Universities and technical schools that teach ROS 2 need a small mecanum-wheel robot car for maps, cameras and voice commands. Students drive it over cable covers and mat edges, lift it by the body and set it down carelessly. It works indoors on dry floors. A specialist maker will build it and sell it through dealers, who must be able to change a battery or a wheel with hand tools.

The course fixes these modules:

- Computer: 100 × 79 mm, holes 86 × 58 mm, 15 W.
- Depth camera: 90 × 25 × 23 mm, two M3 holes 45 mm apart underneath.
- Scanning lidar: 38.6 mm square, 33.9 mm high.
- Touch screen: 7 inch, board 165 × 107 mm, readable by a standing student.
- Voice module with speaker, status display and light bar.
- Charger: 12.6 V, 0.8 A.

| Need | Target or limit |
|---|---|
| Yearly volume | 2,000 |
| Size with screen, to fit the storage box | 310 × 240 × 220 mm |
| Mass | 3.5 kg at most |
| Load on the roof | 1 kg |
| Speed, to the end of the charge | 0.6 m/s at least |
| Uneven floor | all four wheels still carry with one on a 15 mm rise |
| Hard setting-down | five times the loaded weight on one axle, no lasting bend |
| Run time | 3 h at a mean 22 W |
| Lidar's clear view | 240° at least |
| Camera tilt by hand | 10° up and 15° down at least, staying put |
| Battery change | one screwdriver, electronics left closed |
| Cost to make, without computer, camera, lidar and screen | USD 180 at most |

The designer's answer:

**Four wheels on a bad floor**

A mecanum car steers by the balance of four wheel forces, so a wheel in the air sends it off course. I budget 3.2 kg for the car and 1 kg for its load: 4.2 × 9.81 = 41 N, or 10 N a wheel. The hard setting-down puts 5 × 41 = 205 N on one axle, 103 N a wheel.

A rigid frame is cheapest, but a 15 mm rise under one wheel lifts another. Springs on every wheel would work. The rise shares out as 3.75 mm of travel each, so about 1.3 N/mm keeps half the load on every wheel. That needs four guides, four springs and four flexing motor leads. I choose one passive pivot instead: the front motors are fixed to the body and the rear pair sits in a box that rocks about a fore-and-aft axis. Over a 175 mm track, 15 mm is asin(15/175) = 4.9°, so I put the stops at 6°.

The price is that the body rests on three points. Midway between the axles, the support is only 44 mm to each side until a stop takes over, so the roof load must sit near the centre line.

**Wheels and drive**

The pack may fall to 9.6 V. A 12 V gearmotor that turns at 205 rpm then gives about 164 rpm, and 0.6 m/s needs a wheel of at least 70 mm. I take 80 mm, which gives 0.69 m/s.

Nine rollers stand at 45°. Half a 33.4 mm tread covers 11.8 mm round the wheel, and atan(11.8/32.25) = 20.1°, just over the 20° that nine rollers need. Eight would need treads of about 38 mm and a wider wheel.

At a grip of 0.7, a wheel skids at 10 N × 0.7 × 0.04 m = 0.28 N·m. The motor gives 0.64 N·m at its driver's 1.83 A limit, so the wheel slips before the motor stalls. The wheel hangs on the gearbox's own 6 mm shaft and bush. At worst a roller's end carries the 103 N, 35.2 mm beyond the start of the shaft's flat, and the shaft sees 3,626/19.1 = 190 MPa. I have no radial rating for the bush. Separate wheel bearings would cure that, and must go in unless the motor's maker vouches for this load.

A car needs eight hub halves and 36 rollers, so moulds pay here. The hubs are glass-filled PA6, and the rollers are PA6 cores with TPU moulded over them. Nine 3 mm pins press into reamed holes in the outer half and stand up by themselves while the rollers go on. The inner half then closes over their free ends. A brass hexagon coupling, 12.7 mm across flats, grips the motor shaft with two set screws and drives the hub, and one M4 screw holds the wheel on.

**The rocking tail**

Two motor brackets and two plates make the rear box. It hangs on M4 bolts in two 4 × 13 × 5 mm flanged bearings. Of the 205 N, about 35 N is the box's and wheels' own share, which leaves 85 N a bearing.

The rear bearing stands on a tongue of the chassis floor. Under the motors the tongue can be only 37 mm wide: at 6° the motor cans pass about half a millimetre from its edges. Strength therefore has to come from thickness. One 1.9 mm leaf would see 85 × 29/22 = 112 MPa at the waist. A second leaf screwed underneath halves that, against a yield near 190 MPa. My estimate is that the floor's root yields first, at about 175 N on the rear bearing; that is still to be tested. The front upright is a bulkhead 91 mm wide, which spreads its load across the floor. The front plate's notch lands on the tongue's root to end the travel.

**Body**

Moulded covers would look softer. But four large tools at an assumed USD 15,000 each come to USD 30 a car in the first year, a sixth of the cost aim. So the body is laser-cut and folded 5052 aluminium: 1.9 mm for what carries the wheels or the roof load, 1.52 mm for deck and covers, 0.91 mm for the battery tray. Every bend has an inner radius of one thickness. Clinch nuts let the sheet pieces be screwed together from one side.

The deck and bumper are one sheet. The control board and USB hub stand on 6 mm pillars, and the computer stands above the hub on 32 mm ones, with its ports towards the open rear. That puts the roof at 139 mm.

**Lidar against screen**

Both want the roof. A lidar raised to look over the screen would top out near 211 mm and just fit the box, but it puts the most delicate part highest, for a rear view that nobody asked for. I keep it low at the front, with the screen behind it, its face turned up and 21° to the rear. At the height of the lidar's top, the screen case starts 82 mm behind its axis and reaches 85.5 mm to each side. It hides atan(85.5/82) = 46° each way, which leaves about 267°.

The 1 kg load finds no room on the roof itself: only about 30 mm is free between the voice board and the lidar, the antenna leads come up within it, and a tall load there would block the scan. So a folded plate, 77 mm long and 72 mm wide, stands 3 mm above the lidar's top, with two slots for a strap. Each end of the strap loops round the plate's edge outside its slot, because a strap passed right under the plate could drag on the lidar's turning head. Its legs stay within atan(22/24) = 43° each way, which the screen hides anyway. In a hard setting-down the load presses with 50 N, 28 mm ahead of the legs, and the plate's 33 mm neck sees 50 × 28/20 = 70 MPa. The plate itself bends by 50 × 28³/(3 × 70,000 × 19) = 0.3 mm under the load; how much of the 3 mm over the lidar the roof's give takes up is to be tested.

A load 80 mm tall lifts the centre of gravity from about 75 mm, by my estimate, to (3.2 × 75 + 1 × 218)/4.2 = 109 mm. With a front wheel on the 15 mm rise it also moves 9 mm aside, and (44 − 9)/109 = 0.32 g would tip the body to its stop. The firmware must therefore hold every change of speed to 2.5 m/s², or 0.25 g, which isn't in the model yet.

The camera stands on two bought friction hinges of 0.1 N·m each. With its glass and lenses it weighs under 90 g, about 21 mm from the axis, so it needs 0.02 N·m.

**Power and leads**

Three hours at 22 W is 66 Wh. An 11.1 V, 6 Ah pack holds 66.6 Wh, but I reckon that a tenth is still in the cells at 9.6 V, and a charging diode would stop the fill at about 12.4 V, which costs about 5%: 66.6 × 0.95 × 0.9 = 57 Wh lasts 2.6 h. So the pack has six 3.5 Ah cells of the same size, and a transistor blocks backflow in the diode's stead, so that the pack fills to 12.6 V. That gives 11.1 × 7 × 0.9 = 70 Wh or 3.2 h, at a higher price and with over an hour more on the charger. The pack lies low between the axles. Four motors at their limit, the computer and the 5 V rail draw 7.3 + 1.5 + 0.9 = 9.7 A of the pack's 10 A peak. The firmware must therefore switch off any wheel that stays at its limit for half a second. At 9.6 V the computer with its screen and the rail take more, 7.3 + 1.8 + 1.0 = 10.1 A in all, so the drivers' shunts must grow from 0.18 to 0.2 Ω, for 1.65 A a motor.

The rear motor leads loop over the front plate of the rocking box to clips under the deck, so they flex in one known place. Rubber edging lines the holes that leads pass through in the deck and floor. The antennas sit outside the metal body, on the speaker's plastic box.

**Building and opening it**

Front motors, switch and charging socket go into the tub first. The rear box follows with its brackets and the second leaf, then the tail cover. Next come the deck with its electronics, the cowl with the camera, the shell with the lidar, speaker and load plate, and the screen. The battery goes in from below, and the wheels go on last. To change the pack, four screws free the tray and the plug is parted outside the car. The shell comes off with four side screws once the screen's and roof's plugs are pulled and the two antennas are peeled off the speaker.

**What holds and what doesn't**

- Volume: the processes are chosen for it, with moulds mainly for the wheels; the hours for 72,000 rollers a year must still be worked out.
- Size: met, 274 × 212 × 200 mm.
- Mass: 3.2 kg by estimate, too near the 3.5 kg to call met until a car is weighed.
- Roof load: the load plate carries it by calculation, 70 MPa against a yield near 190; the wheels wait for the bush's rating. The roof's strength and give under the plate's feet, how steady the loaded car stays, and how far plate and load muffle the microphones, are to be tested.
- Speed: 0.69 m/s at 9.6 V by calculation; to be tested under load.
- Uneven floor: met in travel, 4.9° of the 6°. At the stop itself the hub's lobes clear the floor by only about 0.3 mm before play and squash, so they may graze, and their tips must be cut back. The tray, 18.6 mm up, clears the rise; climbing a square edge is to be tested.
- Setting-down: to be tested. The tongue has margin. The shaft's 190 MPa leaves out the notch at its flat, and the motor's maker must state its yield. A roller pin loaded at its middle sees 103 × 37.2/4/2.65 = 361 MPa, too much to trust to soft ISO 2338 steel, so the pins must be hardened. The gearbox bush is open, and the bending of the front motor walls must be worked out. There are no springs, and I claim no drop height.
- Run time: not shown. The 3.2 h on a new pack is only 6% over, on a guess of what the cells keep back, so the 3 h still has to be timed, down to 9.6 V.
- Lidar view: met, 267°, blind to the rear.
- Camera tilt: met in range, 15° up and 20° down, with ten times the torque that the camera's weight needs; the push of its lead is to be tested.
- Battery change: met, with four cross-head screws and a plug, from below. A wheel needs one M4 screw.
- Lifting: met at the shell's four M3 screws, 10 N each against about 1 kN.
- Screen: faces a student standing behind the car; legibility from there is to be tested.
- Cost: not costed; every part must be priced before release. Folded sheet, the single pivot and wheels carried by the gearmotors serve it.

There is no separate emergency stop; the power button cuts the drives.

design.py (build123d, millimetres) builds the pieces and their assembly, and ends with product, the parts list, where each made piece names the folder of its shop programs. Its other words: bodies: what moves as one, the first standing still; joins: how the copies of a body hold; joints: a tree, each at 0 in the pose drawn; stops: copies that meet at the end of a range; couples: gears, screws, belts and cables; rolls: how it runs on the floor; cables: drawn only; order: each copy with the way it comes from, and how far; show: about six seconds of the product at work; along: threaded on before the wire is fixed; carries: the load of its use; yearly: how many are made in a year; spec: the ratings, loads, sizes and flows of such a product; drives: what moves each axis; tools: tool points with their payload; unit: two parts of one bought reducer or screw. Part 1 of 3:

FILE: design.py
"""A ROS 2 teaching car on four mecanum wheels, with a rocking rear axle.

X is forward, Y left, Z up; the origin lies on the floor midway between the axles. The body's sheet pieces are drawn
about that origin, their right half first.
"""
from functools import cache
from math import copysign, cos, radians, sin, sqrt, tan

from build123d import *


# ---------------------------------------------------------------- sizes
FRAME, SKIN, STRIP = 1.9, 1.52, 0.91  # sheet gauges; every bend has an inner radius of one thickness
BOARD = 1.6
CLEAR = {2: 2.2, 2.5: 2.8, 3: 3.4, 4: 4.3}  # clearance holes
CLINCH_HOLE = 4.2  # for M2.5 and M3 self-clinching nuts
WASHER, WAVE_WASHER = 0.8, 0.5  # ISO 7089 M4; DIN 137 M4, pressed flat
SLOT_PLAY = 1.2  # of screw holes that take up the tolerance of bends

# Running gear
WHEEL_R, WHEEL_W, TRACK, AXLE_X = 40, 37.4, 175, 80
ROLLERS, ROLLER_ANGLE, ROLLER_R, ROLLER_END_R, TREAD_L = 9, 45, 7.75, 5.7, 33.4
ROLLER_CIRCLE = WHEEL_R - ROLLER_R
CORE_L, CORE_RING_D, CORE_D, CORE_BORE = 36.8, 10, 7.2, 3.2  # the core's barrel and bore
PIN_D, PIN_L, PIN_HOLE, PIN_POCKET = 3, 45, 2.97, 3.2  # pressed into the outer hub half, loose in the inner
LOBE_R, LOBE_TAPER, LOBE_BACK, LOBE_SINK, LOBE_UNDER = 4.3, 1, 1.5, 0.7, {"outer": 11.3, "inner": 12.4}
LOBE_REACH, LOBE_CROWN, LOBE_BLEND = WHEEL_R - 1.75, 13, 3  # the lobes stay off the floor with the rear axle at its stop
LOBE_FACE = CORE_L / 2 + 0.2
PIN_PILOT, PIN_DEPTH, PIN_MOUTH = 2.85, PIN_L / 2 - LOBE_FACE + 0.2, 3.5  # the drill ahead of the reamer, its depth, and the countersink
HUB_PARTING = (LOBE_FACE + LOBE_BACK) * cos(radians(ROLLER_ANGLE))
HUB_WALL, HUB_WEB, DRUM_R, RIM_R, FLANGE_SLOPE = 2.4, 2.2, 23.8, 25.6, 24
VALLEY = ((26.5, 13.5, 0), (26.5, 9, 3), (34.5, -6, 0), (WHEEL_R, -10, 0), (WHEEL_R, 13.5, 0))  # x, y and corner radius, about one roller
DISH_R, DISH_FLOOR, WELL_D = 22.3, 11, 11.5
HUB_SCREW_R, HUB_SCREW_ANGLE, HUB_SCREW_SEAT = 14, 8, 8
COUPLING_AF, COUPLING_L, COUPLING_BORE, SET_SCREW_Z = 12.7, 21, 12.5, (3.5, 8.5)  # 1/2 inch hexagon bar
SHAFT_D, SHAFT_FLAT, SHAFT_L, SHAFT_OFFSET = 6, 2.5, 17, 7  # 37 mm gearmotor: 6 mm D-shaft
GEARBOX_D, GEARBOX_L, CAN_D, CAN_L, BOSS_D, MOTOR_PCD = 37, 22, 33, 27, 12, 31  # six M3 on a 31 circle
GEAR_RATIO, WHEEL_RPM, STALL_AMPS, STALL_TORQUE = 56, 205, 2.3, 0.8
SHUNT_OHMS = 0.18  # sets each motor driver's current limit
MOTOR_AMPS = 3.3 / (10 * SHUNT_OHMS)

# Tub and rear carrier
HALF, FLOOR_Z, TUB_TOP, TUB_REAR, TUB_FRONT = 61, 26, 67, -55.5, 103
FLOOR_REAR = TUB_REAR + 2  # floor and deck stand clear of the carrier's screw heads
LEDGE_X, LEDGE_Y, LEDGE_W = (-47, 46), 51, 11
BUTTON_X, BUTTON_Z = 30, 52
CARRIER_L, CARRIER_TOP, PLATE_HALF, PLATE_SCREW_Y, PLATE_SCREW_Z = 43, 68.5, 58, 53.5, (31, 63.5)
PIVOT_Z, ROCK = 43, 6  # the carrier's travel each way
NOTCH = ((18, FLOOR_Z), (12, 36))  # the flank of the rear plate's notch, which clears the chassis' tongue
TONGUE_HALF, TONGUE_WAIST, TONGUE_ROOT = 13.5, 18.5, 40  # half widths: in the rear plate's notch, under the motors, at the floor
TONGUE_EDGE = ((-99, -TONGUE_HALF, 6), (-90, -TONGUE_WAIST, 6), (-78, -TONGUE_WAIST, 6), (-64, -TONGUE_ROOT, 3))
BEARING_D, BEARING_W, BEARING_FLANGE, BEARING_SEAT = 13, 5, 1, 12.99  # F624ZZ, 4 x 13 x 5, in an N7 seat
PLATE_X = CARRIER_L / 2 + FRAME  # from the axle to a plate's outer face
UPRIGHT_X = PLATE_X + WASHER + BEARING_FLANGE
FOOT_SCREW_X, FOOT_SCREW_Y, FOOT_EDGE, EYE_R = 35, 7, 5.5, 10.5
TAIL_X, TAIL_HALF, TAIL_SWEEP, TAIL_SCREW_Y = -122, 31, 12, 19
TAIL_SCREW_Z, LUG_Y = 33.2, (14, 30)
TRAY_X, TRAY_L, TRAY_HALF, TRAY_Z, TRAY_SCREW = 3, 64, 55, 18.6, (37, 30)  # the tray's width and screws
BATTERY, BATTERY_LEADS = (55, 68, 37), (12, 47)  # the 7 Ah pack, and x and z of the leads in its left end
BUFFER, BUFFER_SQUEEZE = (3, 40, 5), 0.2  # foam strips round the pack's foot
BATTERY_WAY = (BATTERY[0] + 5, BATTERY[1] + 4)  # leaves 1.5 and 1 a side within its rubber edging
LEAD_BAY, T_PLUG_Y, T_PLUG, T_PLUG_L = (52, 52.5), 44, (13, 8), (20, 12)  # beside the pack, for its leads and plugs: length, reach to the left

# Deck, bumper and cowl
DECK_Z = TUB_TOP + SKIN
NOSE_X, BROW_Z, CHIN_Z, CHIN_HALF, CHIN_WING = 122, 51.5, 31.5, 34, 35
SLOPE_X = NOSE_X - (DECK_Z - BROW_Z)
OLED_DOWN, OLED_WINDOW, OLED_HOLES = 11.5, (31, 11), (42, 12)
LIGHT_Z, LENS, LENS_PROUD, LENS_FLANGE, LIGHT_SCREW_Y, LIGHT_BOARD = 41.5, (58, 8), 4.5, 2, 33, (73, 12)
SEAM_X, SEAM_GAP, SKIRT_Z = 71, 0.6, 69
SIDE_WAY_AT, SIDE_WAY, FRONT_WAY_X, FRONT_WAY, WAY_R = (29, 49.5), (19, 11), 83, (24, 24), 3  # cable ways in the deck
GROMMET_WALL, CLIP_AT, CLIP_TURN, CLIP_DROP = 1, (-38, 20), 30, 3.8
SHELL_SCREWS_XZ, COWL_SCREW_XZ = ((-38, 75), (67, 85.5)), (75, 85.5)
COWL_X, COWL_Z, COWL_LEAN, COWL_H, COWL_KNEE_X, COWL_FACET = 107.4, 69.7, 20, 24.5, 86.5, 30
COWL_SCREW_Y, COWL_SCREW_UP, STAY_SCREW = 9.2, 12, (94, 19)

# Camera
HINGE_UP, HINGE_PIN, HINGE_LEAF, HINGE_Y, LEAF_SCREW_UP = 28, 3, 0.9, (13, 28), 21.5
LEAF_SCREW_Y, PADDLE_SCREW_Y, PADDLE_X, TILT = (16.5, 24.5), (4.8, 9.2), (0.28, 2.28), (-15, 20)  # the tilt's range
CAMERA_W, CAMERA_H, CAMERA_D, CAMERA_X, CAMERA_UP = 90, 25, 23, 0.6, 5.2  # its face and its underside, from the hinge
CAMERA_SCREW, CAMERA_PLUG_Y, LENS_Y, SENSOR_Y = (-11, 22.5), -38.5, 20.3, (-1, 7.7)  # two M3, 45 apart

# Shell and what stands on it
ROOF_Z, ROOF_REAR, ROOF_FRONT, ROOF_HALF, ROOF_TAPER, ROOF_WAY_X, SHOULDER = 139, -97.5, 78.5, 49, 1.8, -1.5, 57.5
VENT_X, VENT_PITCH, VENT_W, VENT_TOP, VENT_LEAN, VENT_ENDS = -47.3, 17.6, 5.3, 118, 0.65, (105, 107, 109, 111)
ADAPTER_X, ADAPTER_PITCH, ADAPTER_Z = 37.5, 13, 86
LIDAR_X, LIDAR_W, LIDAR_BASE_H, LIDAR_H, LIDAR_HEAD_D, LIDAR_SCREW, LIDAR_GRIP = 36, 38.6, 22.4, 33.9, 33.6, 14.1, 16
SPEAKER_X, SPEAKER_BOX, SPEAKER_HOLES, SPEAKER_PILLAR = -64, (31, 71), (25, 65), 15
ANTENNA, ANTENNA_Y, ANTENNA_DOWN = (25, 9, 0.3), 15, 3.5  # black film on the speaker's plastic box, outside the metal body
VOICE_X, VOICE_HOLES, SHORT_PILLAR = -26, (20, 58), 6
SCREEN_AT, SCREEN_SLOPE, CASE, CASE_H, CASE_WALL = (-82, 0, 158.7), 21.3, (126, 171), 19, 2
SCREEN_HOLES, SCREEN_WINDOW, WINDOW_SHIFT, SPACER, SCREEN_PLUGS = (115, 142), (90, 156), 6, 7, ((-45, 55), (-45, 36))
SUPPORT_Y, SUPPORT_LEAN, SUPPORT_X, SUPPORT_FOOT = 51, 18, (-94.5, -45), ((-88.5, 42.4), (-50.5, 42.4))
SUPPORT_TOP = ((-13, 67), (37, 67))
LOAD_Z, LOAD_HALF, LOAD_FRONT, LOAD_LEG_X, LOAD_LEG_Y, LOAD_SCREW = 178, 36, 66, (-11, 12), 22, ((-6, 7), 27.3)  # the load plate over the lidar
STRAP_AT, STRAP_WAY = (40, 30.5), (22, 3)  # its slots for a 20 mm strap

# Electronics on the deck
COMPUTER_X, COMPUTER_HOLES, COMPUTER_PILLAR, PORT_FACE = -20, (58, 86), 32, -48  # Jetson Orin Nano carrier
HUB_AT, HUB_HOLES, HUB_FACE = (-14, -14), (26, 43), -36
CONTROL_X, CONTROL, CONTROL_HOLES = 41.5, (56, 85), (49, 78)
CONTROL_SOCKETS = {  # middles of the control board's sockets
    "front left": (23.5, 24), "front right": (23.5, -24), "display": (23.5, 7), "light": (23.5, -7),
    "rear left": (-9, 31), "rear right": (-9, -31), "battery": (10, 35), "button": (9, -35),
    "computer": (-23.5, 17.5), "usb": (-26.5, 29), "hub": (-23.5, -27), "charger": (-17.5, 38.5),
}

UP, DOWN, AHEAD, ASTERN, LEFT, RIGHT = (0, 0, 1), (0, 0, -1), (1, 0, 0), (-1, 0, 0), (0, 1, 0), (0, -1, 0)
SIDES = (1, -1)
ON_BASE, UNDER = (Align.CENTER, Align.CENTER, Align.MIN), (Align.CENTER, Align.CENTER, Align.MAX)
TURN_OVER = Rot(180, 0, 0)


# ---------------------------------------------------------------- frames
def level(z):
    return Plane.XY.offset(z)


def side(y):
    return Plane.XZ.offset(-y)


def across(x):
    return Plane.YZ.offset(x)


def seat(at, way):
    """Where a screw's head bears, and the way that it looks."""
    return Location(Plane(origin=at, z_dir=way))


def behind(seats, grip):
    """The seats of nuts on the far side of what these screws hold."""
    return [s * Pos(0, 0, -grip) * TURN_OVER for s in seats]


def raised(seats, height):
    return [s * Pos(0, 0, height) for s in seats]


def corners(frame, length, width):
    return [frame * Pos(a * length / 2, b * width / 2) for a in SIDES for b in SIDES]


def axis_of(place):
    return Plane(place).z_dir


SLOPE = Plane(origin=(SLOPE_X, 0, DECK_Z), x_dir=LEFT, z_dir=(1, 0, 1))  # the bumper's top; y runs up it
COWL = Plane(origin=(COWL_X, 0, COWL_Z), x_dir=LEFT, z_dir=(cos(radians(COWL_LEAN)), 0, sin(radians(COWL_LEAN))))
HINGE_AT = COWL.from_local_coords((0, HINGE_UP, -HINGE_PIN / 2))
HINGE = Pos(HINGE_AT)
CAMERA = HINGE * Location(Plane(origin=(CAMERA_X, 0, CAMERA_UP + CAMERA_H / 2), x_dir=LEFT, z_dir=AHEAD))
OLED = Location(SLOPE) * Pos(0, -OLED_DOWN)
LIGHT = Location(Plane(origin=(NOSE_X - SKIN, 0, LIGHT_Z), x_dir=LEFT, z_dir=AHEAD))
SCREEN = Pos(SCREEN_AT) * Rot(0, -SCREEN_SLOPE, 0)
LIDAR = Pos(LIDAR_X, 0, ROOF_Z)
SPEAKER = Pos(SPEAKER_X, 0, ROOF_Z + SPEAKER_PILLAR)
VOICE = Pos(VOICE_X, 0, ROOF_Z + SHORT_PILLAR)
ADAPTER = Location(Plane(origin=(ADAPTER_X, SKIN - HALF, ADAPTER_Z), x_dir=AHEAD, z_dir=LEFT))
COMPUTER = Pos(COMPUTER_X, 0, DECK_Z + COMPUTER_PILLAR)
HUB = Pos(*HUB_AT, DECK_Z + SHORT_PILLAR)
CONTROLLER = Pos(CONTROL_X, 0, DECK_Z + SHORT_PILLAR)
BUTTON, CHARGER = seat((BUTTON_X, -HALF, BUTTON_Z), RIGHT), seat((BUTTON_X, HALF, BUTTON_Z), LEFT)
CARRIER_ENDS = [Pos(-AXLE_X, 0, 0) * Rot(0, 0, a) for a in (0, 180)]  # front and rear; right and left
SIDE_WAYS, FRONT_WAYS = [Pos(SIDE_WAY_AT[0], s * SIDE_WAY_AT[1], DECK_Z) for s in SIDES], [Pos(FRONT_WAY_X, 0, DECK_Z)]
CLIPS = {s: Pos(CLIP_AT[0], s * CLIP_AT[1], TUB_TOP) * Rot(0, 0, s * CLIP_TURN) for s in SIDES}
PACK = Pos(TRAY_X, 0, TRAY_Z + STRIP)
BUFFERS = [PACK * Rot(0, 0, 90 * k) * Pos((BATTERY[k % 2] + BUFFER[0]) / 2 - BUFFER_SQUEEZE, 0) for k in range(4)]
T_PLUGS = Location(Plane(origin=(TRAY_X, T_PLUG_Y, TRAY_Z + STRIP + T_PLUG[0] / 2), x_dir=UP, z_dir=AHEAD))
ANTENNAS = [SPEAKER * Location(Plane(origin=(SPEAKER_BOX[0] / 2, s * ANTENNA_Y, -ANTENNA_DOWN), x_dir=LEFT, z_dir=AHEAD)) for s in SIDES]

# Each wheel: its axle, its side, the hand of its rollers (1 is a right-hand helix), and how far it stands turned.
WHEELS = {"front left": (AXLE_X, 1, 1, 19), "front right": (AXLE_X, -1, -1, 273.7),
          "rear left": (-AXLE_X, 1, -1, 30), "rear right": (-AXLE_X, -1, 1, 58.3)}
MOTORS = [Location(Plane(origin=(x, s * (HALF - FRAME), WHEEL_R), x_dir=(-s, 0, 0), z_dir=(0, s, 0))) for x, s, _, _ in WHEELS.values()]
HUBS = [Location(Plane(origin=(x, s * TRACK / 2, WHEEL_R), x_dir=AHEAD, z_dir=(0, s, 0))) * Rot(0, 0, turn) for x, s, _, turn in WHEELS.values()]
HANDS = [hand for _, _, hand, _ in WHEELS.values()]
SHAFTS = [hub * Pos(0, 0, HALF - FRAME - TRACK / 2) for hub in HUBS]
COUPLINGS = raised(HUBS, -HUB_WEB - COUPLING_L)


def roller_frame(hand):
    return Pos(ROLLER_CIRCLE, 0, 0) * Rot(-hand * ROLLER_ANGLE, 0, 0)


def pin_holes(hand):
    return [Rot(0, 0, 360 * k / ROLLERS) * roller_frame(hand) * Pos(0, 0, LOBE_FACE) * TURN_OVER for k in range(ROLLERS)]


def hub_screws(hand):
    return [Rot(0, 0, a - hand * HUB_SCREW_ANGLE) * Pos(HUB_SCREW_R, 0) for a in (0, 180)]


ROLLER_PLACES = [[hub * Rot(0, 0, 360 * k / ROLLERS) * roller_frame(hand) for k in range(ROLLERS)] for hub, hand in zip(HUBS, HANDS)]

# Screw seats; the holes of both pieces of a joint are made from them.
MOTOR_HOLES = [Pos(0, SHAFT_OFFSET) * Rot(0, 0, a) * Pos(MOTOR_PCD / 2, 0) for a in range(0, 360, 60)]
MOTOR_SEATS = [raised([motor * hole for hole in MOTOR_HOLES], FRAME) for motor in MOTORS]
PLATE_HOLES = [seat((PLATE_X, s * PLATE_SCREW_Y, z), AHEAD) for s in SIDES for z in PLATE_SCREW_Z]
PLATE_SEATS = [end * hole for end in CARRIER_ENDS for hole in PLATE_HOLES]
PIVOTS = [end * seat((PLATE_X, 0, PIVOT_Z), AHEAD) for end in CARRIER_ENDS]
FOOT_HOLES = [seat((FOOT_SCREW_X, s * FOOT_SCREW_Y, FLOOR_Z - FRAME), DOWN) for s in SIDES]
BULKHEAD_HOLES = [*FOOT_HOLES, *[seat((FOOT_SCREW_X, s * TONGUE_ROOT, FLOOR_Z - FRAME), DOWN) for s in SIDES]]
BULKHEAD_SEATS, FOOT_SEATS = ([end * hole for hole in holes] for end, holes in zip(CARRIER_ENDS, (BULKHEAD_HOLES, FOOT_HOLES)))
SET_SCREW_HOLES = [seat((0, COUPLING_AF / 2, z), LEFT) for z in SET_SCREW_Z]
TAIL_SEATS = [seat((TAIL_X, s * TAIL_SCREW_Y, TAIL_SCREW_Z), ASTERN) for s in SIDES]
TRAY_SEATS = corners(Pos(TRAY_X, 0, FLOOR_Z - STRIP) * TURN_OVER, 2 * TRAY_SCREW[0], 2 * TRAY_SCREW[1])
DECK_SEATS = [Pos(x, s * LEDGE_Y, DECK_Z) for x in LEDGE_X for s in SIDES]
SHELL_SEATS = [seat((x, s * HALF, z), (0, s, 0)) for x, z in SHELL_SCREWS_XZ for s in SIDES]
COWL_SIDE_SEATS = [seat((COWL_SCREW_XZ[0], s * HALF, COWL_SCREW_XZ[1]), (0, s, 0)) for s in SIDES]
COWL_FRONT_SEATS = [Location(COWL) * Pos(s * COWL_SCREW_Y, COWL_SCREW_UP) for s in SIDES]
STAY_SEATS = [Pos(STAY_SCREW[0], s * STAY_SCREW[1], DECK_Z + SKIN) for s in SIDES]
OLED_SEATS = corners(OLED, *OLED_HOLES)
LIGHT_SEATS = [LIGHT * Pos(s * LIGHT_SCREW_Y, 0, SKIN) for s in SIDES]
LEAF_SEATS = [Location(COWL) * Pos(s * y, LEAF_SCREW_UP, HINGE_LEAF) for s in SIDES for y in LEAF_SCREW_Y]
PADDLE_HOLES = [seat((PADDLE_X[0] - SKIN, s * y, 0), ASTERN) for s in SIDES for y in PADDLE_SCREW_Y]
CAMERA_HOLES = [seat((CAMERA_SCREW[0], s * CAMERA_SCREW[1], CAMERA_UP - SKIN), DOWN) for s in SIDES]
ADAPTER_SEATS = [seat((ADAPTER_X + k * ADAPTER_PITCH, -HALF, ADAPTER_Z), RIGHT) for k in (-1, 0, 1)]
LIDAR_HOLES = [Pos(s * LIDAR_SCREW, -s * LIDAR_SCREW, LIDAR_GRIP) for s in SIDES]
LIDAR_SEATS = [LIDAR * hole for hole in LIDAR_HOLES]
SUPPORT_FOOT_SEATS = [Pos(x, s * y, ROOF_Z + SKIN) for s in SIDES for x, y in SUPPORT_FOOT]
SUPPORT_TOP_HOLES = [Pos(x, s * y, -SKIN) * TURN_OVER for s in SIDES for x, y in SUPPORT_TOP]
SUPPORT_TOP_SEATS = [SCREEN * hole for hole in SUPPORT_TOP_HOLES]
LOAD_SEATS = [Pos(x, s * LOAD_SCREW[1], ROOF_Z + FRAME) for s in SIDES for x in LOAD_SCREW[0]]
CASE_HOLES = corners(Location(), *SCREEN_HOLES)
PILLAR_TOPS = {"computer": corners(COMPUTER, *COMPUTER_HOLES), "hub": corners(HUB, *HUB_HOLES), "control": corners(CONTROLLER, *CONTROL_HOLES),
               "speaker": corners(SPEAKER, *SPEAKER_HOLES), "voice": corners(VOICE, *VOICE_HOLES)}
PILLAR_L = {"computer": COMPUTER_PILLAR, "hub": SHORT_PILLAR, "control": SHORT_PILLAR, "speaker": SPEAKER_PILLAR, "voice": SHORT_PILLAR}
PILLAR_FEET = {use: raised(tops, -PILLAR_L[use]) for use, tops in PILLAR_TOPS.items()}


# ---------------------------------------------------------------- sheet-metal features
def panel(plane, t, points, windows=(), radius=1):
    """One flat of a sheet piece, about its middle plane. Corners (u, v) are rounded by radius; (u, v, r) has its own."""
    with BuildSketch(plane.offset(-t / 2)) as flat:
        with BuildLine():
            FilletPolyline(*[p[:2] for p in points], radius=[p[2] if len(p) > 2 else radius for p in points], close=True)
        make_face()
        for window in windows:
            with BuildLine():
                FilletPolyline(*[p[:2] for p in window], radius=[p[2] if len(p) > 2 else 0.5 for p in window], close=True)
            make_face(mode=Mode.SUBTRACT)
    extrude(flat.sketch, t, dir=plane.z_dir)


def box(u0, v0, u1, v1, r=1):
    return [(u0, v0, r), (u1, v0, r), (u1, v1, r), (u0, v1, r)]


class Bend:
    """The bend between two flats, given by their middle planes: from abreast of a to abreast of b, hollow toward inside."""

    def __init__(self, first, second, t, a, b, inside):
        n1, n2 = (p.z_dir * copysign(1, (Vector(inside) - p.origin).dot(p.z_dir)) for p in (first, second))
        line = Plane(first.origin + n1 * 1.5 * t, z_dir=n1).intersect(Plane(second.origin + n2 * 1.5 * t, z_dir=n2))
        way = n1.cross(n2).normalized()
        self.ends = [line.position + way * (Vector(p) - line.position).dot(way) for p in (a, b)]
        self.section = Face(Wire.make_polygon([self.ends[k] - n1 * r for k, r in ((0, t), (1, t), (1, 2 * t), (0, 2 * t))]))
        self.axis, self.angle, self.t = Axis(self.ends[0], way), n1.get_angle(n2), t

    def on(self, plane):
        """Its two ends in a flat's outline."""
        return [(p.X, p.Y, 0) for p in map(plane.to_local_coords, self.ends)]

    def let_in(self, plane, edge, ends=(True, True)):
        """Its ends with a relief beside each, out to the flat's edge, which runs at v = edge"""
        (u0, v, _), (u1, _, _) = self.on(plane)
        w, root, r = copysign(self.t, u1 - u0), v - copysign(1.5, edge - v), 0.4 * self.t
        before = [(u0 - w, edge, 0.5), (u0 - w, root, r), (u0, root, r)] if ends[0] else []
        after = [(u1, root, r), (u1 + w, root, r), (u1 + w, edge, 0.5)] if ends[1] else []
        return [*before, (u0, v, 0), (u1, v, 0), *after]


def form(*bends):
    for bend in bends:
        revolve(bend.section, bend.axis, bend.angle)


def pierce(seats, d, reach=5):
    with Locations(*seats):
        Hole(d / 2, reach)


def slot(seats, d, t):
    """Holes in a level flat, drawn out fore and aft."""
    with BuildSketch(level(seats[0].position.Z)) as slots, Locations(*[tuple(s.position)[:2] for s in seats]):
        SlotOverall(d + SLOT_PLAY, d)
    extrude(slots.sketch, t, both=True, mode=Mode.SUBTRACT)


def tab(bend, plane, reach, radius=2):
    """The outline of a plain tab that runs from a bend along u to v = reach."""
    a, b = bend.on(plane)
    return [a, b, (b[0], reach, radius), (a[0], reach, radius)]


# ---------------------------------------------------------------- chassis
def battery_way(grow=0):
    """The opening in the floor, with the bay at its left end. The shoulder ahead of the bay locates the pack."""
    (x, y), bay_x, bay_y, r = (size / 2 + grow for size in BATTERY_WAY), LEAD_BAY[0] - BATTERY_WAY[0] / 2 + grow, LEAD_BAY[1] + grow, WAY_R + grow
    with BuildSketch(mode=Mode.PRIVATE) as way:
        with BuildLine():
            FilletPolyline((-x, -y), (x, -y), (x, y), (bay_x, y), (bay_x, bay_y), (-x, bay_y), radius=[r, r, r, 1.5 - grow, r, r], close=True)
        make_face()
    return way.sketch


def make_chassis():
    t, inside = FRAME, (0, 0, BUTTON_Z)
    floor, wall, ledge = level(FLOOR_Z + t / 2), side(t / 2 - HALF), level(TUB_TOP - t / 2)
    front, tail = across(TUB_FRONT - t / 2), across(TAIL_X + SKIN + t / 2)
    sill = Bend(floor, wall, t, (FLOOR_REAR, 0, 0), (AXLE_X - 11, 0, 0), inside)
    toe = Bend(floor, wall, t, (AXLE_X + 11, 0, 0), (TUB_FRONT - 2 * t - 1, 0, 0), inside)  # the gap between them clears the gearbox
    ledges = [Bend(wall, ledge, t, (x + LEDGE_W / 2, 0, 0), (x - LEDGE_W / 2, 0, 0), inside) for x in reversed(LEDGE_X)]
    post = Bend(wall, front, t, (0, 0, FLOOR_Z + 2 * t + 1), (0, 0, TUB_TOP - 1), inside)
    lug = Bend(floor, tail, t, *[(0, -y, 0) for y in LUG_Y], inside)
    neck, (lug_in, lug_out) = -AXLE_X - UPRIGHT_X - 1, lug.on(floor)
    (gap_a, gap_b), (post_low, post_high) = (sill.on(floor)[1], toe.on(floor)[0]), post.on(wall)
    with BuildPart() as chassis:
        panel(floor, t, [(TAIL_X + 3, 0, 0), (TAIL_X + 3, lug_in[1] + t), (lug_in[0] + 1.5, lug_in[1] + t, 0.7), (lug_in[0] + 1.5, lug_in[1], 0.7), lug_in, lug_out,
                         (neck, lug_out[1], 2), (neck, -TONGUE_HALF, 2), *TONGUE_EDGE, (FLOOR_REAR, -TONGUE_ROOT, 2),
                         *sill.on(floor), (gap_a[0], gap_a[1] + 3), (gap_b[0], gap_b[1] + 3), *toe.on(floor), (toe.on(floor)[1][0], 0, 0)])
        panel(wall, t, [*sill.on(wall), *toe.on(wall), (toe.on(wall)[1][0], post_low[1], 0), post_low, post_high, (post_high[0] - 4, post_high[1], 0), (post_high[0] - 5, TUB_TOP, 0),
                        *ledges[0].let_in(wall, TUB_TOP), *ledges[1].let_in(wall, TUB_TOP, (True, False)), (ledges[1].on(wall)[1][0], TUB_TOP - 2 * t - 1.5, 0.7),
                        (TUB_REAR, TUB_TOP - 2 * t - 1.5), (TUB_REAR, FLOOR_Z + 2 * t, 0.5)])
        for bend in ledges:
            panel(ledge, t, tab(bend, ledge, 4.6 - LEDGE_Y))
        low, high = post.on(front)
        panel(front, t, [low, high, (14 - HALF, high[1], 2), (14 - HALF, FLOOR_Z), (low[0] + 2, FLOOR_Z), (low[0] + 2, low[1], 0.7)])
        panel(tail, t, tab(lug, tail, TAIL_SCREW_Z + 5))
        form(sill, toe, *ledges, post, lug)
        mirror(about=Plane.XZ)
        with BuildSketch(level(FLOOR_Z)), Locations((TRAY_X, 0)):  # the battery goes in from below
            add(battery_way())
        extrude(amount=t, mode=Mode.SUBTRACT)
        pierce(MOTORS[:2], BOSS_D + 0.3)
        with BuildSketch(Plane.XZ), Locations((AXLE_X, WHEEL_R)):  # the front motors' shafts drop down this slot
            Rectangle(SHAFT_D + 0.5, TUB_TOP, align=(Align.CENTER, Align.MIN))
        extrude(amount=HALF, both=True, mode=Mode.SUBTRACT)
        pierce([*MOTOR_SEATS[0], *MOTOR_SEATS[1], *raised(BULKHEAD_SEATS, -t)], CLEAR[3], 2.5)
        slot(raised(FOOT_SEATS, -t), CLEAR[3], t)
        pierce([*DECK_SEATS, *TRAY_SEATS], CLINCH_HOLE)
        pierce(TAIL_SEATS, CLINCH_HOLE, SKIN + t + 0.1)
        pierce([BUTTON], 12.2)
        pierce([CHARGER], 8.2)
    return chassis.part


def make_tongue_doubler():  # a second leaf under the floor's tongue, on the screws of the bulkhead and the pivot bracket
    t, half, rear, front = FRAME, TONGUE_ROOT + FOOT_EDGE, TAIL_X + SKIN, FOOT_SCREW_X - AXLE_X + FOOT_EDGE - 0.5
    with BuildPart() as doubler:
        panel(level(FLOOR_Z - t / 2), t, [(rear, 0, 0), (rear, -TONGUE_HALF, 3), *TONGUE_EDGE, (FLOOR_REAR, -TONGUE_ROOT, 2), (FLOOR_REAR, -half, 2), (front, -half, 3), (front, 0, 0)])
        mirror(about=Plane.XZ)
        pierce(BULKHEAD_SEATS, CLEAR[3])
        slot(FOOT_SEATS, CLEAR[3], t)
    return doubler.part


def make_battery_tray():
    t, inside, half = STRIP, (0, 0, FLOOR_Z), TRAY_L / 2
    floor, wall, flange, flap = level(TRAY_Z + t / 2), across(half - t / 2), level(FLOOR_Z - t / 2), side(t / 2 - TRAY_HALF)
    span = (0, 0, 0), (0, 2 * t + 1 - TRAY_HALF, 0)
    foot, lip = Bend(floor, wall, t, *span, inside), Bend(wall, flange, t, *span, (TRAY_L, 0, 0))
    edge = Bend(floor, flap, t, (half - 2 * t - 1, 0, 0), (0, 0, 0), inside)
    with BuildPart() as tray:
        panel(floor, t, [(0, 0, 0), *foot.on(floor), (edge.on(floor)[0][0], foot.on(floor)[1][1], 0.6), *edge.on(floor)])
        panel(wall, t, [*foot.on(wall), *reversed(lip.on(wall))])
        a, b = lip.on(flange)
        panel(flange, t, [a, b, (TRAY_SCREW[0] + 5, b[1], 3), (TRAY_SCREW[0] + 5, 0, 0)])
        a, b = edge.on(flap)
        panel(flap, t, [a, b, (0, FLOOR_Z - 0.5, 0), (a[0], FLOOR_Z - 0.5)])
        form(foot, lip, edge)
        mirror(about=Plane.XZ)
        mirror(about=Plane.YZ)
        pierce([Pos(-TRAY_X, 0, 0) * s for s in TRAY_SEATS], CLEAR[3], 2)
    return tray.part


def make_tail_cover():
    t, sweep = SKIN, radians(TAIL_SWEEP)
    back = across(TAIL_X + t / 2)
    wing = Plane(origin=(TAIL_X, -TAIL_HALF, 0), x_dir=(sin(sweep), -cos(sweep), 0), z_dir=(-cos(sweep), -sin(sweep), 0)).offset(-t / 2)
    crease, reach = Bend(back, wing, t, (0, 0, FLOOR_Z), (0, 0, CARRIER_TOP), (0, 0, 0)), (HALF - TAIL_HALF) / cos(sweep)
    with BuildPart() as cover:
        panel(back, t, [(0, FLOOR_Z, 0), *crease.on(back), (0, CARRIER_TOP, 0)])
        panel(wing, t, [*crease.on(wing), (reach, CARRIER_TOP, 3), (reach, FLOOR_Z, 3)])
        form(crease)
        mirror(about=Plane.XZ)
        pierce(TAIL_SEATS, CLEAR[3])
    return cover.part


# ---------------------------------------------------------------- rear carrier, drawn about the rear axle
def make_motor_bracket():
    t = FRAME
    web, flange = side(t / 2 - HALF), across(CARRIER_L / 2 - t / 2)
    corner, motor = Bend(web, flange, t, (0, 0, FLOOR_Z), (0, 0, CARRIER_TOP), (0, 0, 0)), Pos(AXLE_X, 0, 0) * MOTORS[3]
    with BuildPart() as bracket:
        panel(web, t, [(0, FLOOR_Z, 0), *corner.on(web), (0, CARRIER_TOP, 0)])
        panel(flange, t, [*corner.on(flange), (5 - PLATE_SCREW_Y, CARRIER_TOP, 4), (5 - PLATE_SCREW_Y, FLOOR_Z, 4)])
        form(corner)
        pierce(PLATE_HOLES, CLINCH_HOLE)
        mirror(about=Plane.YZ)
        pierce([motor], BOSS_D + 0.3)
        pierce([motor * hole for hole in MOTOR_HOLES], CLEAR[3], 2.5)
    return bracket.part


def carrier_plate(notch, windows=()):
    edge = [*notch, (PLATE_HALF, FLOOR_Z, 3), (PLATE_HALF, CARRIER_TOP, 3), (48, CARRIER_TOP, 2), (45, 65.5, 2), (27, 65.5, 2), (15, 54.5, 2), (0, 54.5, 0)]
    with BuildPart() as plate:
        panel(across(PLATE_X - FRAME / 2), FRAME, edge, [box(34, 45, 47.5, 53, 1.5), *windows])
        mirror(about=Plane.XZ)
        pierce(PLATE_HOLES, CLEAR[3])
        pierce([seat((PLATE_X, 0, PIVOT_Z), AHEAD)], CLEAR[4])
    return plate.part


def make_front_carrier_plate():  # the roof of its notch lands on the tongue's root at each end of the travel
    rock, drop = radians(ROCK), PIVOT_Z - FLOOR_Z - FRAME
    roof = round(PIVOT_Z - drop * cos(rock) + TONGUE_ROOT * sin(rock) + 0.02, 2)
    return carrier_plate([(0, roof, 0), (TONGUE_ROOT + 3, roof), (TONGUE_ROOT + 5, FLOOR_Z)])


def make_rear_carrier_plate():
    slashes = [[(y - 1.2, z), (y + 1.2, z), (y + 1.2 + 0.6 * (z - 34.5), 34.5), (y - 1.2 + 0.6 * (z - 34.5), 34.5)] for y, z in ((18.5, 41), (24.5, 42), (25, 52))]
    hook = [(36.5, 42), (45.5, 42), (45.5, 39.8), (40.6, 39.8), (43.8, 34.5), (41, 34.5)]
    return carrier_plate([(0, NOTCH[1][1], 0), (*NOTCH[1], 2), NOTCH[0]], [*slashes, hook])


def bearing_angle(half, top, holes):
    """An upright with the seat of a pivot bearing, on a foot that is screwed to the floor."""
    t = FRAME
    upright, foot = across(UPRIGHT_X + t / 2), level(FLOOR_Z + 1.5 * t)
    heel = Bend(upright, foot, t, (0, -half, 0), (0, half, 0), (CARRIER_L, 0, PIVOT_Z))
    with BuildPart() as angle:
        panel(upright, t, [*heel.on(upright), *top, *[(-y, z, r) for y, z, r in reversed(top)]])
        panel(foot, t, [*heel.on(foot), (FOOT_SCREW_X + 4.5, half, 2), (FOOT_SCREW_X + 4.5, -half, 2)])
        form(heel)
        pierce(raised(holes, -t), CLINCH_HOLE)
        pierce([seat((UPRIGHT_X, 0, PIVOT_Z), AHEAD)], BEARING_SEAT, 2.5)  # reamed seat of the F624ZZ bearing
    return angle.part


def make_bulkhead():  # takes the rear axle's load across the floor to the tub's sills
    half = TONGUE_ROOT + FOOT_EDGE
    return bearing_angle(half, [(half, PIVOT_Z, 3), (EYE_R, PIVOT_Z + EYE_R, EYE_R)], BULKHEAD_HOLES)


def make_pivot_bracket():
    half = FOOT_SCREW_Y + FOOT_EDGE
    return bearing_angle(half, [(half, PIVOT_Z + EYE_R, EYE_R)], FOOT_HOLES)


# ---------------------------------------------------------------- deck with the bumper, cowl, camera bracket
def make_deck():
    t, under, above, wing_angle = SKIN, (AXLE_X, 0, LIGHT_Z), (0, 0, ROOF_Z), radians(CHIN_WING)
    deck, upstand, slope, front = level(DECK_Z - t / 2), side(SKIN + t / 2 - HALF), SLOPE.offset(-t / 2), across(NOSE_X - t / 2)
    cheek = Plane(origin=(106, -59.5, 0), x_dir=(1, 1, 0), z_dir=(1, -1, 0)).offset(-t / 2)
    jaw = Plane(origin=(NOSE_X, -CHIN_HALF, CHIN_Z), x_dir=LEFT, z_dir=(1, 0, -1))
    wing = Plane(jaw.origin, x_dir=jaw.z_dir * sin(wing_angle) + jaw.x_dir * cos(wing_angle), z_dir=jaw.z_dir * cos(wing_angle) - jaw.x_dir * sin(wing_angle)).offset(-t / 2)
    chin, chin_l = jaw.offset(-t / 2), 17.7
    (rear_x, rear_z), (front_x, front_z) = SHELL_SCREWS_XZ
    rear_tab = Bend(deck, upstand, t, (rear_x - 5, 0, 0), (rear_x + 5, 0, 0), above)
    front_tab = Bend(deck, upstand, t, (front_x - 6, 0, 0), (COWL_KNEE_X - 2, 0, 0), above)
    nose = Bend(deck, slope, t, (0, -57, 0), (0, 0, 0), under)
    temple = Bend(slope, cheek, t, (107.7, -57.8, 65.8), (119.7, -45.8, 53.8), under)
    brow = Bend(slope, front, t, (0, -35, 0), (0, 0, 0), under)
    lip = Bend(front, chin, t, (0, -30, 0), (0, 0, 0), under)
    jowl = Bend(chin, wing, t, jaw.from_local_coords((0, -3)), jaw.from_local_coords((0, -chin_l)), under)
    with BuildPart() as part:
        panel(deck, t, [(FLOOR_REAR, 0, 0), (FLOOR_REAR, -HALF, 2), *rear_tab.let_in(deck, -HALF), *front_tab.let_in(deck, -HALF), (TUB_FRONT - 2, -HALF, 2), *nose.on(deck)])
        panel(upstand, t, tab(rear_tab, upstand, rear_z + 5))
        panel(upstand, t, [*front_tab.on(upstand), (77.6, front_z + 5, 3), (front_x - 6, front_z + 5, 3)])
        panel(slope, t, [*reversed(nose.on(slope)), *temple.on(slope), (brow.on(slope)[0][0], temple.on(slope)[1][1], 0.7), *brow.on(slope)])
        panel(cheek, t, [*temple.on(cheek), (17.4, 49), (18.5, 33), (4, 39), (-2, 54.3)])
        a, b = lip.on(front)
        panel(front, t, [*reversed(brow.on(front)), (-41, 43.5), (-34, a[1] + 1), (a[0], a[1] + 1, 0.5), a, b])
        a, b = lip.on(chin)
        panel(chin, t, [b, a, (a[0], -3, 0.7), *jowl.on(chin), (CHIN_HALF, -chin_l, 0)])
        panel(wing, t, [*jowl.on(wing), (-8.5, -16.8, 2), (-15.3, -10, 2), (-12.5, -0.5)])
        form(rear_tab, front_tab, nose, temple, brow, lip, jowl)
        mirror(about=Plane.XZ)
        with BuildSketch(*SIDE_WAYS):
            RectangleRounded(*SIDE_WAY, WAY_R)
        with BuildSketch(*FRONT_WAYS):
            RectangleRounded(*FRONT_WAY, WAY_R)
        with BuildSketch(Plane(OLED)):
            RectangleRounded(*OLED_WINDOW, 0.5)
        with BuildSketch(Plane(LIGHT).offset(t)):
            RectangleRounded(LENS[0] + 0.5, LENS[1] + 0.5, 1)
        extrude(amount=-t, mode=Mode.SUBTRACT)
        pierce(DECK_SEATS, CLEAR[3])
        pierce([*SHELL_SEATS, *COWL_SIDE_SEATS, *STAY_SEATS, *PILLAR_FEET["computer"], *PILLAR_FEET["hub"], *PILLAR_FEET["control"]], CLINCH_HOLE, 3.5)
        pierce(OLED_SEATS, CLEAR[2], 2)
        pierce(LIGHT_SEATS, CLEAR[2.5], 2)
    return part.part


def make_cowl():
    t, inside, turn, lean = SKIN, (0, 0, DECK_Z), radians(COWL_FACET), radians(COWL_LEAN)
    front, flank, normal = COWL.offset(-t / 2), side(t / 2 - HALF), COWL.z_dir * sin(turn) + Vector(RIGHT) * cos(turn)
    facet = Plane(origin=(COWL_KNEE_X, -HALF, COWL_Z), x_dir=Vector(UP).cross(normal), z_dir=normal).offset(-t / 2)
    corner = Bend(front, facet, t, COWL.origin, COWL.from_local_coords((0, COWL_H)), inside)
    knee = Bend(facet, flank, t, (COWL_KNEE_X, 0, COWL_Z), (COWL_KNEE_X - 23.5 * tan(lean), 0, COWL_Z + 23.5), inside)
    windows = [[(u, v), (u + 6.4, v), (u + 4.5, v + 6.4), (u - 1.9, v + 6.4)] for u, v in ((6.3, 1.9), (2.7, 13.9))]
    with BuildPart() as cowl:
        panel(front, t, [(0, 0, 0), *corner.on(front), (0, COWL_H, 0)])
        panel(facet, t, [*corner.on(facet), (13, 24.6), (8.5, 24.6), (6.4, 23), *reversed(knee.on(facet))], windows)
        panel(flank, t, [*knee.on(flank), (SEAM_X + SEAM_GAP / 2, 91.5), (SEAM_X + SEAM_GAP / 2, 76.5), (76, COWL_Z)])
        form(corner, knee)
        mirror(about=Plane.XZ)
        pierce([*COWL_SIDE_SEATS, *COWL_FRONT_SEATS], CLEAR[3], 2)
        pierce(LEAF_SEATS, CLEAR[2])
    return cowl.part


def make_cowl_stay():  # behind the cowl's two front screws
    t, (x, y) = SKIN, STAY_SCREW
    plate, foot = COWL.offset(-SKIN - t / 2), level(DECK_Z + t / 2)
    heel = Bend(plate, foot, t, (0, 5 - y, 0), (0, -5 - y, 0), (AXLE_X, 0, DECK_Z + 10))
    (a, b), (c, d), top = heel.on(plate), heel.on(foot), COWL_SCREW_UP + 5
    with BuildPart() as stay:
        panel(plate, t, [(0, a[1] + 2, 0), (a[0], a[1] + 2), a, b, (b[0], top, 4), (0, top, 0)])
        panel(foot, t, [c, d, (x - 5, d[1], 2), (x - 5, c[1], 2)])
        form(heel)
        mirror(about=Plane.XZ)
        pierce(COWL_FRONT_SEATS, CLINCH_HOLE)
        slot(STAY_SEATS, CLEAR[3], t)
    return stay.part


def make_camera_bracket():  # about the hinge's axis
    t, half, (x, y) = SKIN, HINGE_Y[0] - 0.7, CAMERA_SCREW
    shelf, flange = level(CAMERA_UP - t / 2), across(PADDLE_X[0] - t / 2)
    bend = Bend(shelf, flange, t, (0, 0, 0), (0, -half, 0), (x, 0, 0))
    (a, b), (c, d) = bend.on(shelf), bend.on(flange)
    with BuildPart() as bracket:
        panel(shelf, t, [a, b, (b[0] - 2, b[1]), (b[0] - 2, -y - 6, 3), (x - 7, -y - 6, 3), (x - 7, 0, 0)])
        panel(flange, t, [c, d, (d[0], -5), (0, -5, 0)])  # stops on the cowl when the camera looks up
        form(bend)
        mirror(about=Plane.XZ)
        pierce(CAMERA_HOLES, CLEAR[3], 2)
        pierce(PADDLE_HOLES, CLEAR[2], 2)
    return bracket.part


# ---------------------------------------------------------------- shell and screen case
def make_shell():
    t, inside, taper, slope = SKIN, (0, 0, DECK_Z), radians(ROOF_TAPER), radians(SHOULDER)
    roof, wall = level(ROOF_Z - t / 2), side(t / 2 - HALF)
    shoulder = Plane(origin=(ROOF_REAR, -ROOF_HALF, ROOF_Z), x_dir=(cos(taper), -sin(taper), 0),
                     z_dir=(-sin(taper) * sin(slope), -cos(taper) * sin(slope), cos(slope))).offset(-t / 2)
    ridge = Bend(roof, shoulder, t, (ROOF_REAR, -ROOF_HALF, ROOF_Z), (66, -54, ROOF_Z), inside)
    crease = Bend(shoulder, wall, t, (39.5, -HALF, 127), (-77.5, -HALF, 121), inside)
    vents = [[(x, VENT_TOP), (x + w, VENT_TOP), (x + w - VENT_LEAN * (VENT_TOP - z), z), (x - VENT_LEAN * (VENT_TOP - z), z)]
             for x, w, z in [(-68.7, 8.5, 103), *((VENT_X + k * VENT_PITCH, VENT_W, z) for k, z in enumerate(VENT_ENDS))]]
    rear_slot = [(-78.8, 97.5), (-29.8, 103.2), (-32.5, 98.5), (-82.2, 92.5)]
    front_slot = [(-22, 104.2), (15.8, 108.7), (21.2, 117), (26.2, 117), (18.7, 105), (-24.7, 99.8)]
    (a, b), window = crease.on(shoulder), [(15.5, -3.5), (55.5, -3.5), (66.5, -14.8), (29, -16.6)]
    with BuildPart() as shell:
        panel(roof, t, [(ROOF_REAR, 0, 0), *ridge.on(roof), (70, -52.5, 2), (ROOF_FRONT, -46.5, 2), (ROOF_FRONT, 0, 0)])
        panel(shoulder, t, [*ridge.on(shoulder), (149.5, -14), (a[0] + 1.5, -14, 0.5), (a[0] + 1.5, a[1] + 1.5, 0.6), (a[0], a[1] + 1.5, 0.6), a, b], [window])
        panel(wall, t, [*crease.on(wall), (-97, 94.5), (-89, 80), (-60.5, 79), (-53, SKIRT_Z), (66.5, SKIRT_Z), (SEAM_X - SEAM_GAP / 2, 76.5), (SEAM_X - SEAM_GAP / 2, 91),
                        (66, 91), (31, 110.5), (31, 115)], [*vents, rear_slot, front_slot])
        form(ridge, crease)
        mirror(about=Plane.XZ)
        with BuildSketch(level(ROOF_Z)):
            with Locations((ROOF_WAY_X, 0)):
                SlotOverall(14, 10)
            with Locations((LIDAR_X, -25)):
                RectangleRounded(9, 5, 1.5)
            with Locations((LIDAR_X + 25, 0)), GridLocations(1, 50, 1, 2):  # spare holes
                Circle(CLEAR[2.5] / 2)
            with Locations((64.5, -7.5)):
                Circle(CLEAR[2.5] / 2)
        extrude(amount=-t, mode=Mode.SUBTRACT)
        pierce(SHELL_SEATS, CLEAR[3])
        pierce(LIDAR_SEATS, CLEAR[2], LIDAR_H)
        pierce([*SUPPORT_FOOT_SEATS, *LOAD_SEATS, *PILLAR_FEET["speaker"], *PILLAR_FEET["voice"]], CLINCH_HOLE, 3.5)
        with Locations(*ADAPTER_SEATS):
            CounterSinkHole(CLEAR[2.5] / 2, 4.7 / 2, 2, 90)
    return shell.part

@cache
def make_right_support():
    t, lean, (rear, front) = SKIN, radians(SUPPORT_LEAN), SUPPORT_X
    web = Plane(origin=(0, -SUPPORT_Y, ROOF_Z), x_dir=AHEAD, z_dir=(0, -cos(lean), -sin(lean))).offset(-t / 2)
    foot, top = level(ROOF_Z + t / 2), Plane(SCREEN).offset(-t / 2)
    heel = Bend(foot, web, t, (rear, 0, 0), (front, 0, 0), (rear, 0, ROOF_Z + 10))
    head = Bend(web, top, t, web.from_local_coords((front, 31.5)), web.from_local_coords((rear, 11)), (rear, -2 * HALF, ROOF_Z))
    windows = [[(x, 5.5), (x + 9, 5.5), (x + 9, 12.2 + 0.41 * (x - rear)), (x, 8.5 + 0.41 * (x - rear))] for x in (rear + 2.5 + 12 * k for k in range(4))]
    (a, b), edge = head.on(top), -SUPPORT_TOP[0][1] - 5
    with BuildPart() as support:
        panel(foot, t, tab(heel, foot, 5 - SUPPORT_FOOT[0][1]))
        panel(web, t, [*heel.on(web), *head.on(web)], windows)
        panel(top, t, [a, b, (b[0], -61), (SUPPORT_TOP[0][0] - 6, -61), (SUPPORT_TOP[0][0] - 6, edge, 2), (SUPPORT_TOP[1][0] + 5.5, edge, 2), (SUPPORT_TOP[1][0] + 5.5, a[1] - 1.5)])
        form(heel, head)
        pierce([*SUPPORT_FOOT_SEATS, *SUPPORT_TOP_SEATS], CLEAR[3], 2)
    return support.part


def other_hand(piece):
    with BuildPart() as twin:
        add(mirror(piece, Plane.XZ, mode=Mode.PRIVATE))
    return twin.part


def make_left_support():
    return other_hand(make_right_support())


def make_load_plate():  # over the lidar, on two legs that stand where the screen hides the view anyway
    t, (rear, front), (x, y), (length, width) = FRAME, LOAD_LEG_X, STRAP_AT, STRAP_WAY
    top, web, foot = level(LOAD_Z - t / 2), side(t / 2 - LOAD_LEG_Y), level(ROOF_Z + t / 2)
    head = Bend(web, top, t, (rear, 0, 0), (front, 0, 0), (0, 0, ROOF_Z))
    heel = Bend(web, foot, t, (rear, 0, 0), (front, 0, 0), (0, -HALF, LOAD_Z))
    with BuildPart() as plate:
        panel(top, t, [(rear, 0, 0), *head.let_in(top, -LOAD_HALF, (False, True))[:-1], (front + t, -LOAD_HALF, 6), (LOAD_FRONT, -LOAD_HALF, 8), (LOAD_FRONT, 0, 0)],
              [box(x - length / 2, -y - width / 2, x + length / 2, -y + width / 2)])
        panel(web, t, [*heel.on(web), *reversed(head.on(web))])
        panel(foot, t, tab(heel, foot, -LOAD_SCREW[1] - 5))
        form(head, heel)
        mirror(about=Plane.XZ)
        pierce(LOAD_SEATS, CLEAR[3])
    return plate.part


def make_screen_bezel():
    length, width = CASE
    boss_z = SKIN + SPACER + BOARD
    with BuildPart() as bezel:
        with BuildSketch():
            RectangleRounded(length, width, 3)
        extrude(amount=CASE_H, taper=1)
        fillet(bezel.edges().group_by(Axis.Z)[-1], 1.5)
        with BuildSketch():
            RectangleRounded(length - 2 * CASE_WALL, width - 2 * CASE_WALL, 1.2)
        extrude(amount=CASE_H - CASE_WALL, taper=1, mode=Mode.SUBTRACT)
        fillet(bezel.edges(Select.LAST).group_by(Axis.Z)[-1], 0.6)
        with BuildSketch(level(CASE_H - CASE_WALL)), Locations((WINDOW_SHIFT, 0)):
            RectangleRounded(*SCREEN_WINDOW, 0.5)
        extrude(amount=CASE_WALL, taper=-5, mode=Mode.SUBTRACT)
        for hole in CASE_HOLES:  # bosses for 2.9 tapping screws, tied to the wall
            with Locations(hole * Pos(0, 0, boss_z)):
                Cone(2.8, 2.95, CASE_H - CASE_WALL - boss_z, align=ON_BASE)
            with BuildSketch(level(boss_z)), Locations(hole * Pos(copysign(2.8, hole.position.X), 0)):
                Rectangle(2.4, 3.2)
            extrude(amount=CASE_H - CASE_WALL - boss_z, taper=-1)
        with Locations(*raised(CASE_HOLES, boss_z)):
            Cylinder(1.15, CASE_H - CASE_WALL + 0.3 - boss_z, align=ON_BASE, mode=Mode.SUBTRACT)
    return bezel.part


def make_screen_back():
    with BuildPart() as back:
        with BuildSketch():
            RectangleRounded(CASE[0] - 2 * CASE_WALL - 1, CASE[1] - 2 * CASE_WALL - 1, 1.5)
            (x, y0), (_, y1) = SCREEN_PLUGS
            with Locations((x, (y0 + y1) / 2 + 2)):  # way for the screen's sockets
                RectangleRounded(13, y0 - y1 + 19, 2, mode=Mode.SUBTRACT)
        extrude(amount=SKIN)
        pierce(CASE_HOLES, CLEAR[3])
        pierce(SUPPORT_TOP_HOLES, CLINCH_HOLE)
    return back.part


def make_light_lens():  # z = 0 bears on the inside of the bumper
    with BuildPart() as lens:
        with BuildSketch():
            RectangleRounded(*LIGHT_BOARD, 2)
        extrude(amount=-LENS_FLANGE, taper=-1)
        with BuildSketch():
            RectangleRounded(*LENS, 1)
        extrude(amount=SKIN + LENS_PROUD, taper=1.5)
        fillet(lens.edges().group_by(Axis.Z)[-1], 0.7)
        with BuildSketch(level(-LENS_FLANGE)):  # room for the LEDs
            RectangleRounded(LENS[0] - 2.4, LENS[1] - 2.4, 0.7)
        extrude(amount=LENS_FLANGE + SKIN + LENS_PROUD - 1.5, taper=1.5, mode=Mode.SUBTRACT)
        fillet(lens.edges(Select.LAST).group_by(Axis.Z)[-1], 0.4)
        pierce([Pos(s * LIGHT_SCREW_Y, 0) for s in SIDES], CLEAR[2.5])
    return lens.part


# ---------------------------------------------------------------- wheels; z runs out along the axle from the wheel's middle
def lobe(hand, under):
    """One lobe: a round finger, faced square to its roller, its tip eased inside the rollers' circle."""
    frame, taper, length = roller_frame(hand), radians(LOBE_TAPER), 15
    centre = (frame * Pos(-LOBE_SINK, 0, LOBE_FACE + LOBE_BACK)).position
    with BuildPart() as tooth:
        with Locations(centre):
            Sphere(LOBE_R, rotation=(0, 0, 180))
        split(bisect_by=across(centre.X + LOBE_R * sin(taper)))
        with Locations(Pos(centre) * Pos(LOBE_R * sin(taper), 0, 0) * Rot(0, -90, 0)):
            Cone(LOBE_R * cos(taper), LOBE_R * cos(taper) + length * tan(taper), length, align=ON_BASE)
        with BuildSketch(Plane.XZ), Locations((LOBE_REACH - LOBE_CROWN, HUB_PARTING)):
            Circle(LOBE_CROWN)
        revolve(axis=Axis.Z, mode=Mode.INTERSECT)
        fillet(tooth.faces().filter_by(GeomType.TORUS).edges(), LOBE_BLEND)
        Cylinder(DISH_R + 2, 2 * WHEEL_W, mode=Mode.SUBTRACT)
        split(bisect_by=level(WHEEL_W / 2), keep=Keep.BOTTOM)
        split(bisect_by=level(under))
        split(bisect_by=Plane(frame).offset(LOBE_FACE))
        split(bisect_by=Plane(Pos(0, hand * 18, 12) * Rot(hand * 24, 0, 0)))  # clears the next roller
    return tooth.part


def round_the_hub(feature):
    return [feature.rotate(Axis.Z, 360 * k / ROLLERS, transform=True) for k in range(ROLLERS)]


def pin_pocket(hand):
    """In a lobe of the inner half, which comes down along the axle over the pin's free end"""
    wide, end, throat = PIN_POCKET / 2, PIN_L / 2 + 0.2, LOBE_UNDER["inner"] + 0.7
    with BuildPart() as pocket:
        with BuildSketch(Plane(roller_frame(hand)).offset(end)):
            Circle(wide)
            Rectangle(PIN_POCKET, 10, align=(Align.CENTER, Align.MIN if hand > 0 else Align.MAX))
        extrude(amount=LOBE_FACE - 3 - end)
        with BuildPart(mode=Mode.INTERSECT):
            start, reach = (hand * s * cos(radians(ROLLER_ANGLE)) for s in (LOBE_FACE - 5, end + wide))
            with BuildSketch(level(throat)) as plan, Locations((ROLLER_CIRCLE, (start + reach) / 2)):
                RectangleRounded(PIN_POCKET, abs(reach - start), 1.5)
            extrude(amount=WHEEL_W / 2 - throat)
        extrude(plan.sketch, -1.5, taper=-25)  # lead-in
    return pocket.part


def valley(hand):
    """The flange's notch from the web behind one lobe to the face of the next."""
    with BuildSketch(mode=Mode.PRIVATE) as notch:
        with BuildLine():
            FilletPolyline(*[(x, hand * y) for x, y, _ in VALLEY][::hand], radius=[r for _, _, r in VALLEY][::hand], close=True)
        make_face()
    return notch.sketch


@cache
def hub_blank(hand, half):
    """What both halves of a hub share: drum, dish, lobes, and a conical flange that runs out in a web behind each lobe."""
    floor, top = DISH_FLOOR - HUB_WALL, WHEEL_W / 2
    brim = RIM_R + (top - HUB_PARTING) / tan(radians(FLANGE_SLOPE))
    with BuildPart() as hub:
        with BuildSketch(Plane.XZ):
            with BuildLine():
                FilletPolyline((0, floor), (DRUM_R - HUB_WALL, floor), (DRUM_R - 2, 0), (DRUM_R, 0), (DRUM_R + 1.5, HUB_PARTING), (brim, HUB_PARTING),
                               (RIM_R, top), (DISH_R + 1.9, top), (DISH_R + 0.3, top - 1.6),
                               (DISH_R, DISH_FLOOR + 1), (DISH_R - 0.8, DISH_FLOOR + 1), (DISH_R - 0.9, DISH_FLOOR), (0, DISH_FLOOR),
                               radius=[0, 1, 0, 0, 1, 0, 0, 0, 0, 0, 0, 0, 0], close=True)
            make_face()
        revolve(axis=Axis.Z)
        with BuildSketch(level(HUB_PARTING)):  # the valleys between the webs
            with PolarLocations(0, ROLLERS):
                add(valley(hand))
        extrude(amount=top - HUB_PARTING, dir=UP, taper=-2, mode=Mode.SUBTRACT)
        add(round_the_hub(lobe(hand, LOBE_UNDER[half])))
    return hub.part


def outer_hub_moulding(hand):
    floor = DISH_FLOOR - HUB_WALL
    with BuildPart() as hub:
        add(hub_blank(hand, "outer"))
        Cone(WELL_D / 2 + 1.9, WELL_D / 2 + 2.1, floor, align=ON_BASE)
        with Locations(*hub_screws(hand)):
            Cone(3.6, 3.8, floor, align=ON_BASE)
        with BuildSketch(Plane.XZ):  # well for the M4 wheel screw
            Polygon((0, 0), (CLEAR[4] / 2, 0), (CLEAR[4] / 2, HUB_WEB), (WELL_D / 2 - 0.15, HUB_WEB), (WELL_D / 2, DISH_FLOOR - 0.6), (WELL_D / 2 + 0.6, DISH_FLOOR), (0, DISH_FLOOR), align=None)
        revolve(axis=Axis.Z, mode=Mode.SUBTRACT)
        with Locations(*raised(hub_screws(hand), DISH_FLOOR)):
            CounterBoreHole(1.2, 2.25, DISH_FLOOR - HUB_SCREW_SEAT, DISH_FLOOR)
        with Locations(*hub_screws(hand)):  # seats of the other half's pegs
            Cone(2.35, 2.25, 1.7, align=ON_BASE, mode=Mode.SUBTRACT)
    return hub.part


def outer_hub(hand):
    r = PIN_PILOT / 2
    with BuildPart() as hub:
        add(outer_hub_moulding(hand))
        with Locations(*pin_holes(hand)):  # drilled and reamed; they hold the pins up while the rollers and the other half go on
            Hole(r, PIN_DEPTH)
            CounterSinkHole(PIN_HOLE / 2, PIN_MOUTH / 2, PIN_DEPTH - 0.5, 90)
        with Locations(*[hole * Pos(0, 0, -PIN_DEPTH) for hole in pin_holes(hand)]):
            Cone(0, r, r / tan(radians(59)), align=UNDER, mode=Mode.SUBTRACT)
    return hub.part


def inner_hub(hand):
    floor, screws = DISH_FLOOR - HUB_WALL, hub_screws(-hand)
    with BuildPart() as hub:
        add(hub_blank(hand, "inner"))
        add(round_the_hub(pin_pocket(hand)), mode=Mode.SUBTRACT)
        Cone(COUPLING_AF / 2 + 3, COUPLING_AF / 2 + 3.2, floor, align=ON_BASE)
        with Locations(*screws):  # bosses and pegs
            Cone(2.7, 2.9, floor, align=ON_BASE)
            Cone(2.15, 2.25, 1.5, align=UNDER)
        with BuildSketch(level(HUB_WEB)):  # socket for the 1/2 inch hexagon coupling
            RegularPolygon(COUPLING_AF / 2 + 0.1, 6, major_radius=False)
        extrude(amount=DISH_FLOOR - HUB_WEB, taper=-0.5, mode=Mode.SUBTRACT)
        with Locations((0, 0, DISH_FLOOR)):
            Cone(COUPLING_AF / 2, COUPLING_AF / 2 + 1.2, 1.2, align=UNDER, mode=Mode.SUBTRACT)
        Hole(CLEAR[4] / 2, DISH_FLOOR)
        with Locations(*raised(screws, -1.5)):
            Cone(0.92, 0.82, floor + 1.7, align=ON_BASE, mode=Mode.SUBTRACT)
    return hub.part


def make_outer_hub_right():
    return outer_hub(1)


def make_outer_hub_left():
    return outer_hub(-1)


def make_inner_hub_right():
    return inner_hub(1)


def make_inner_hub_left():
    return inner_hub(-1)
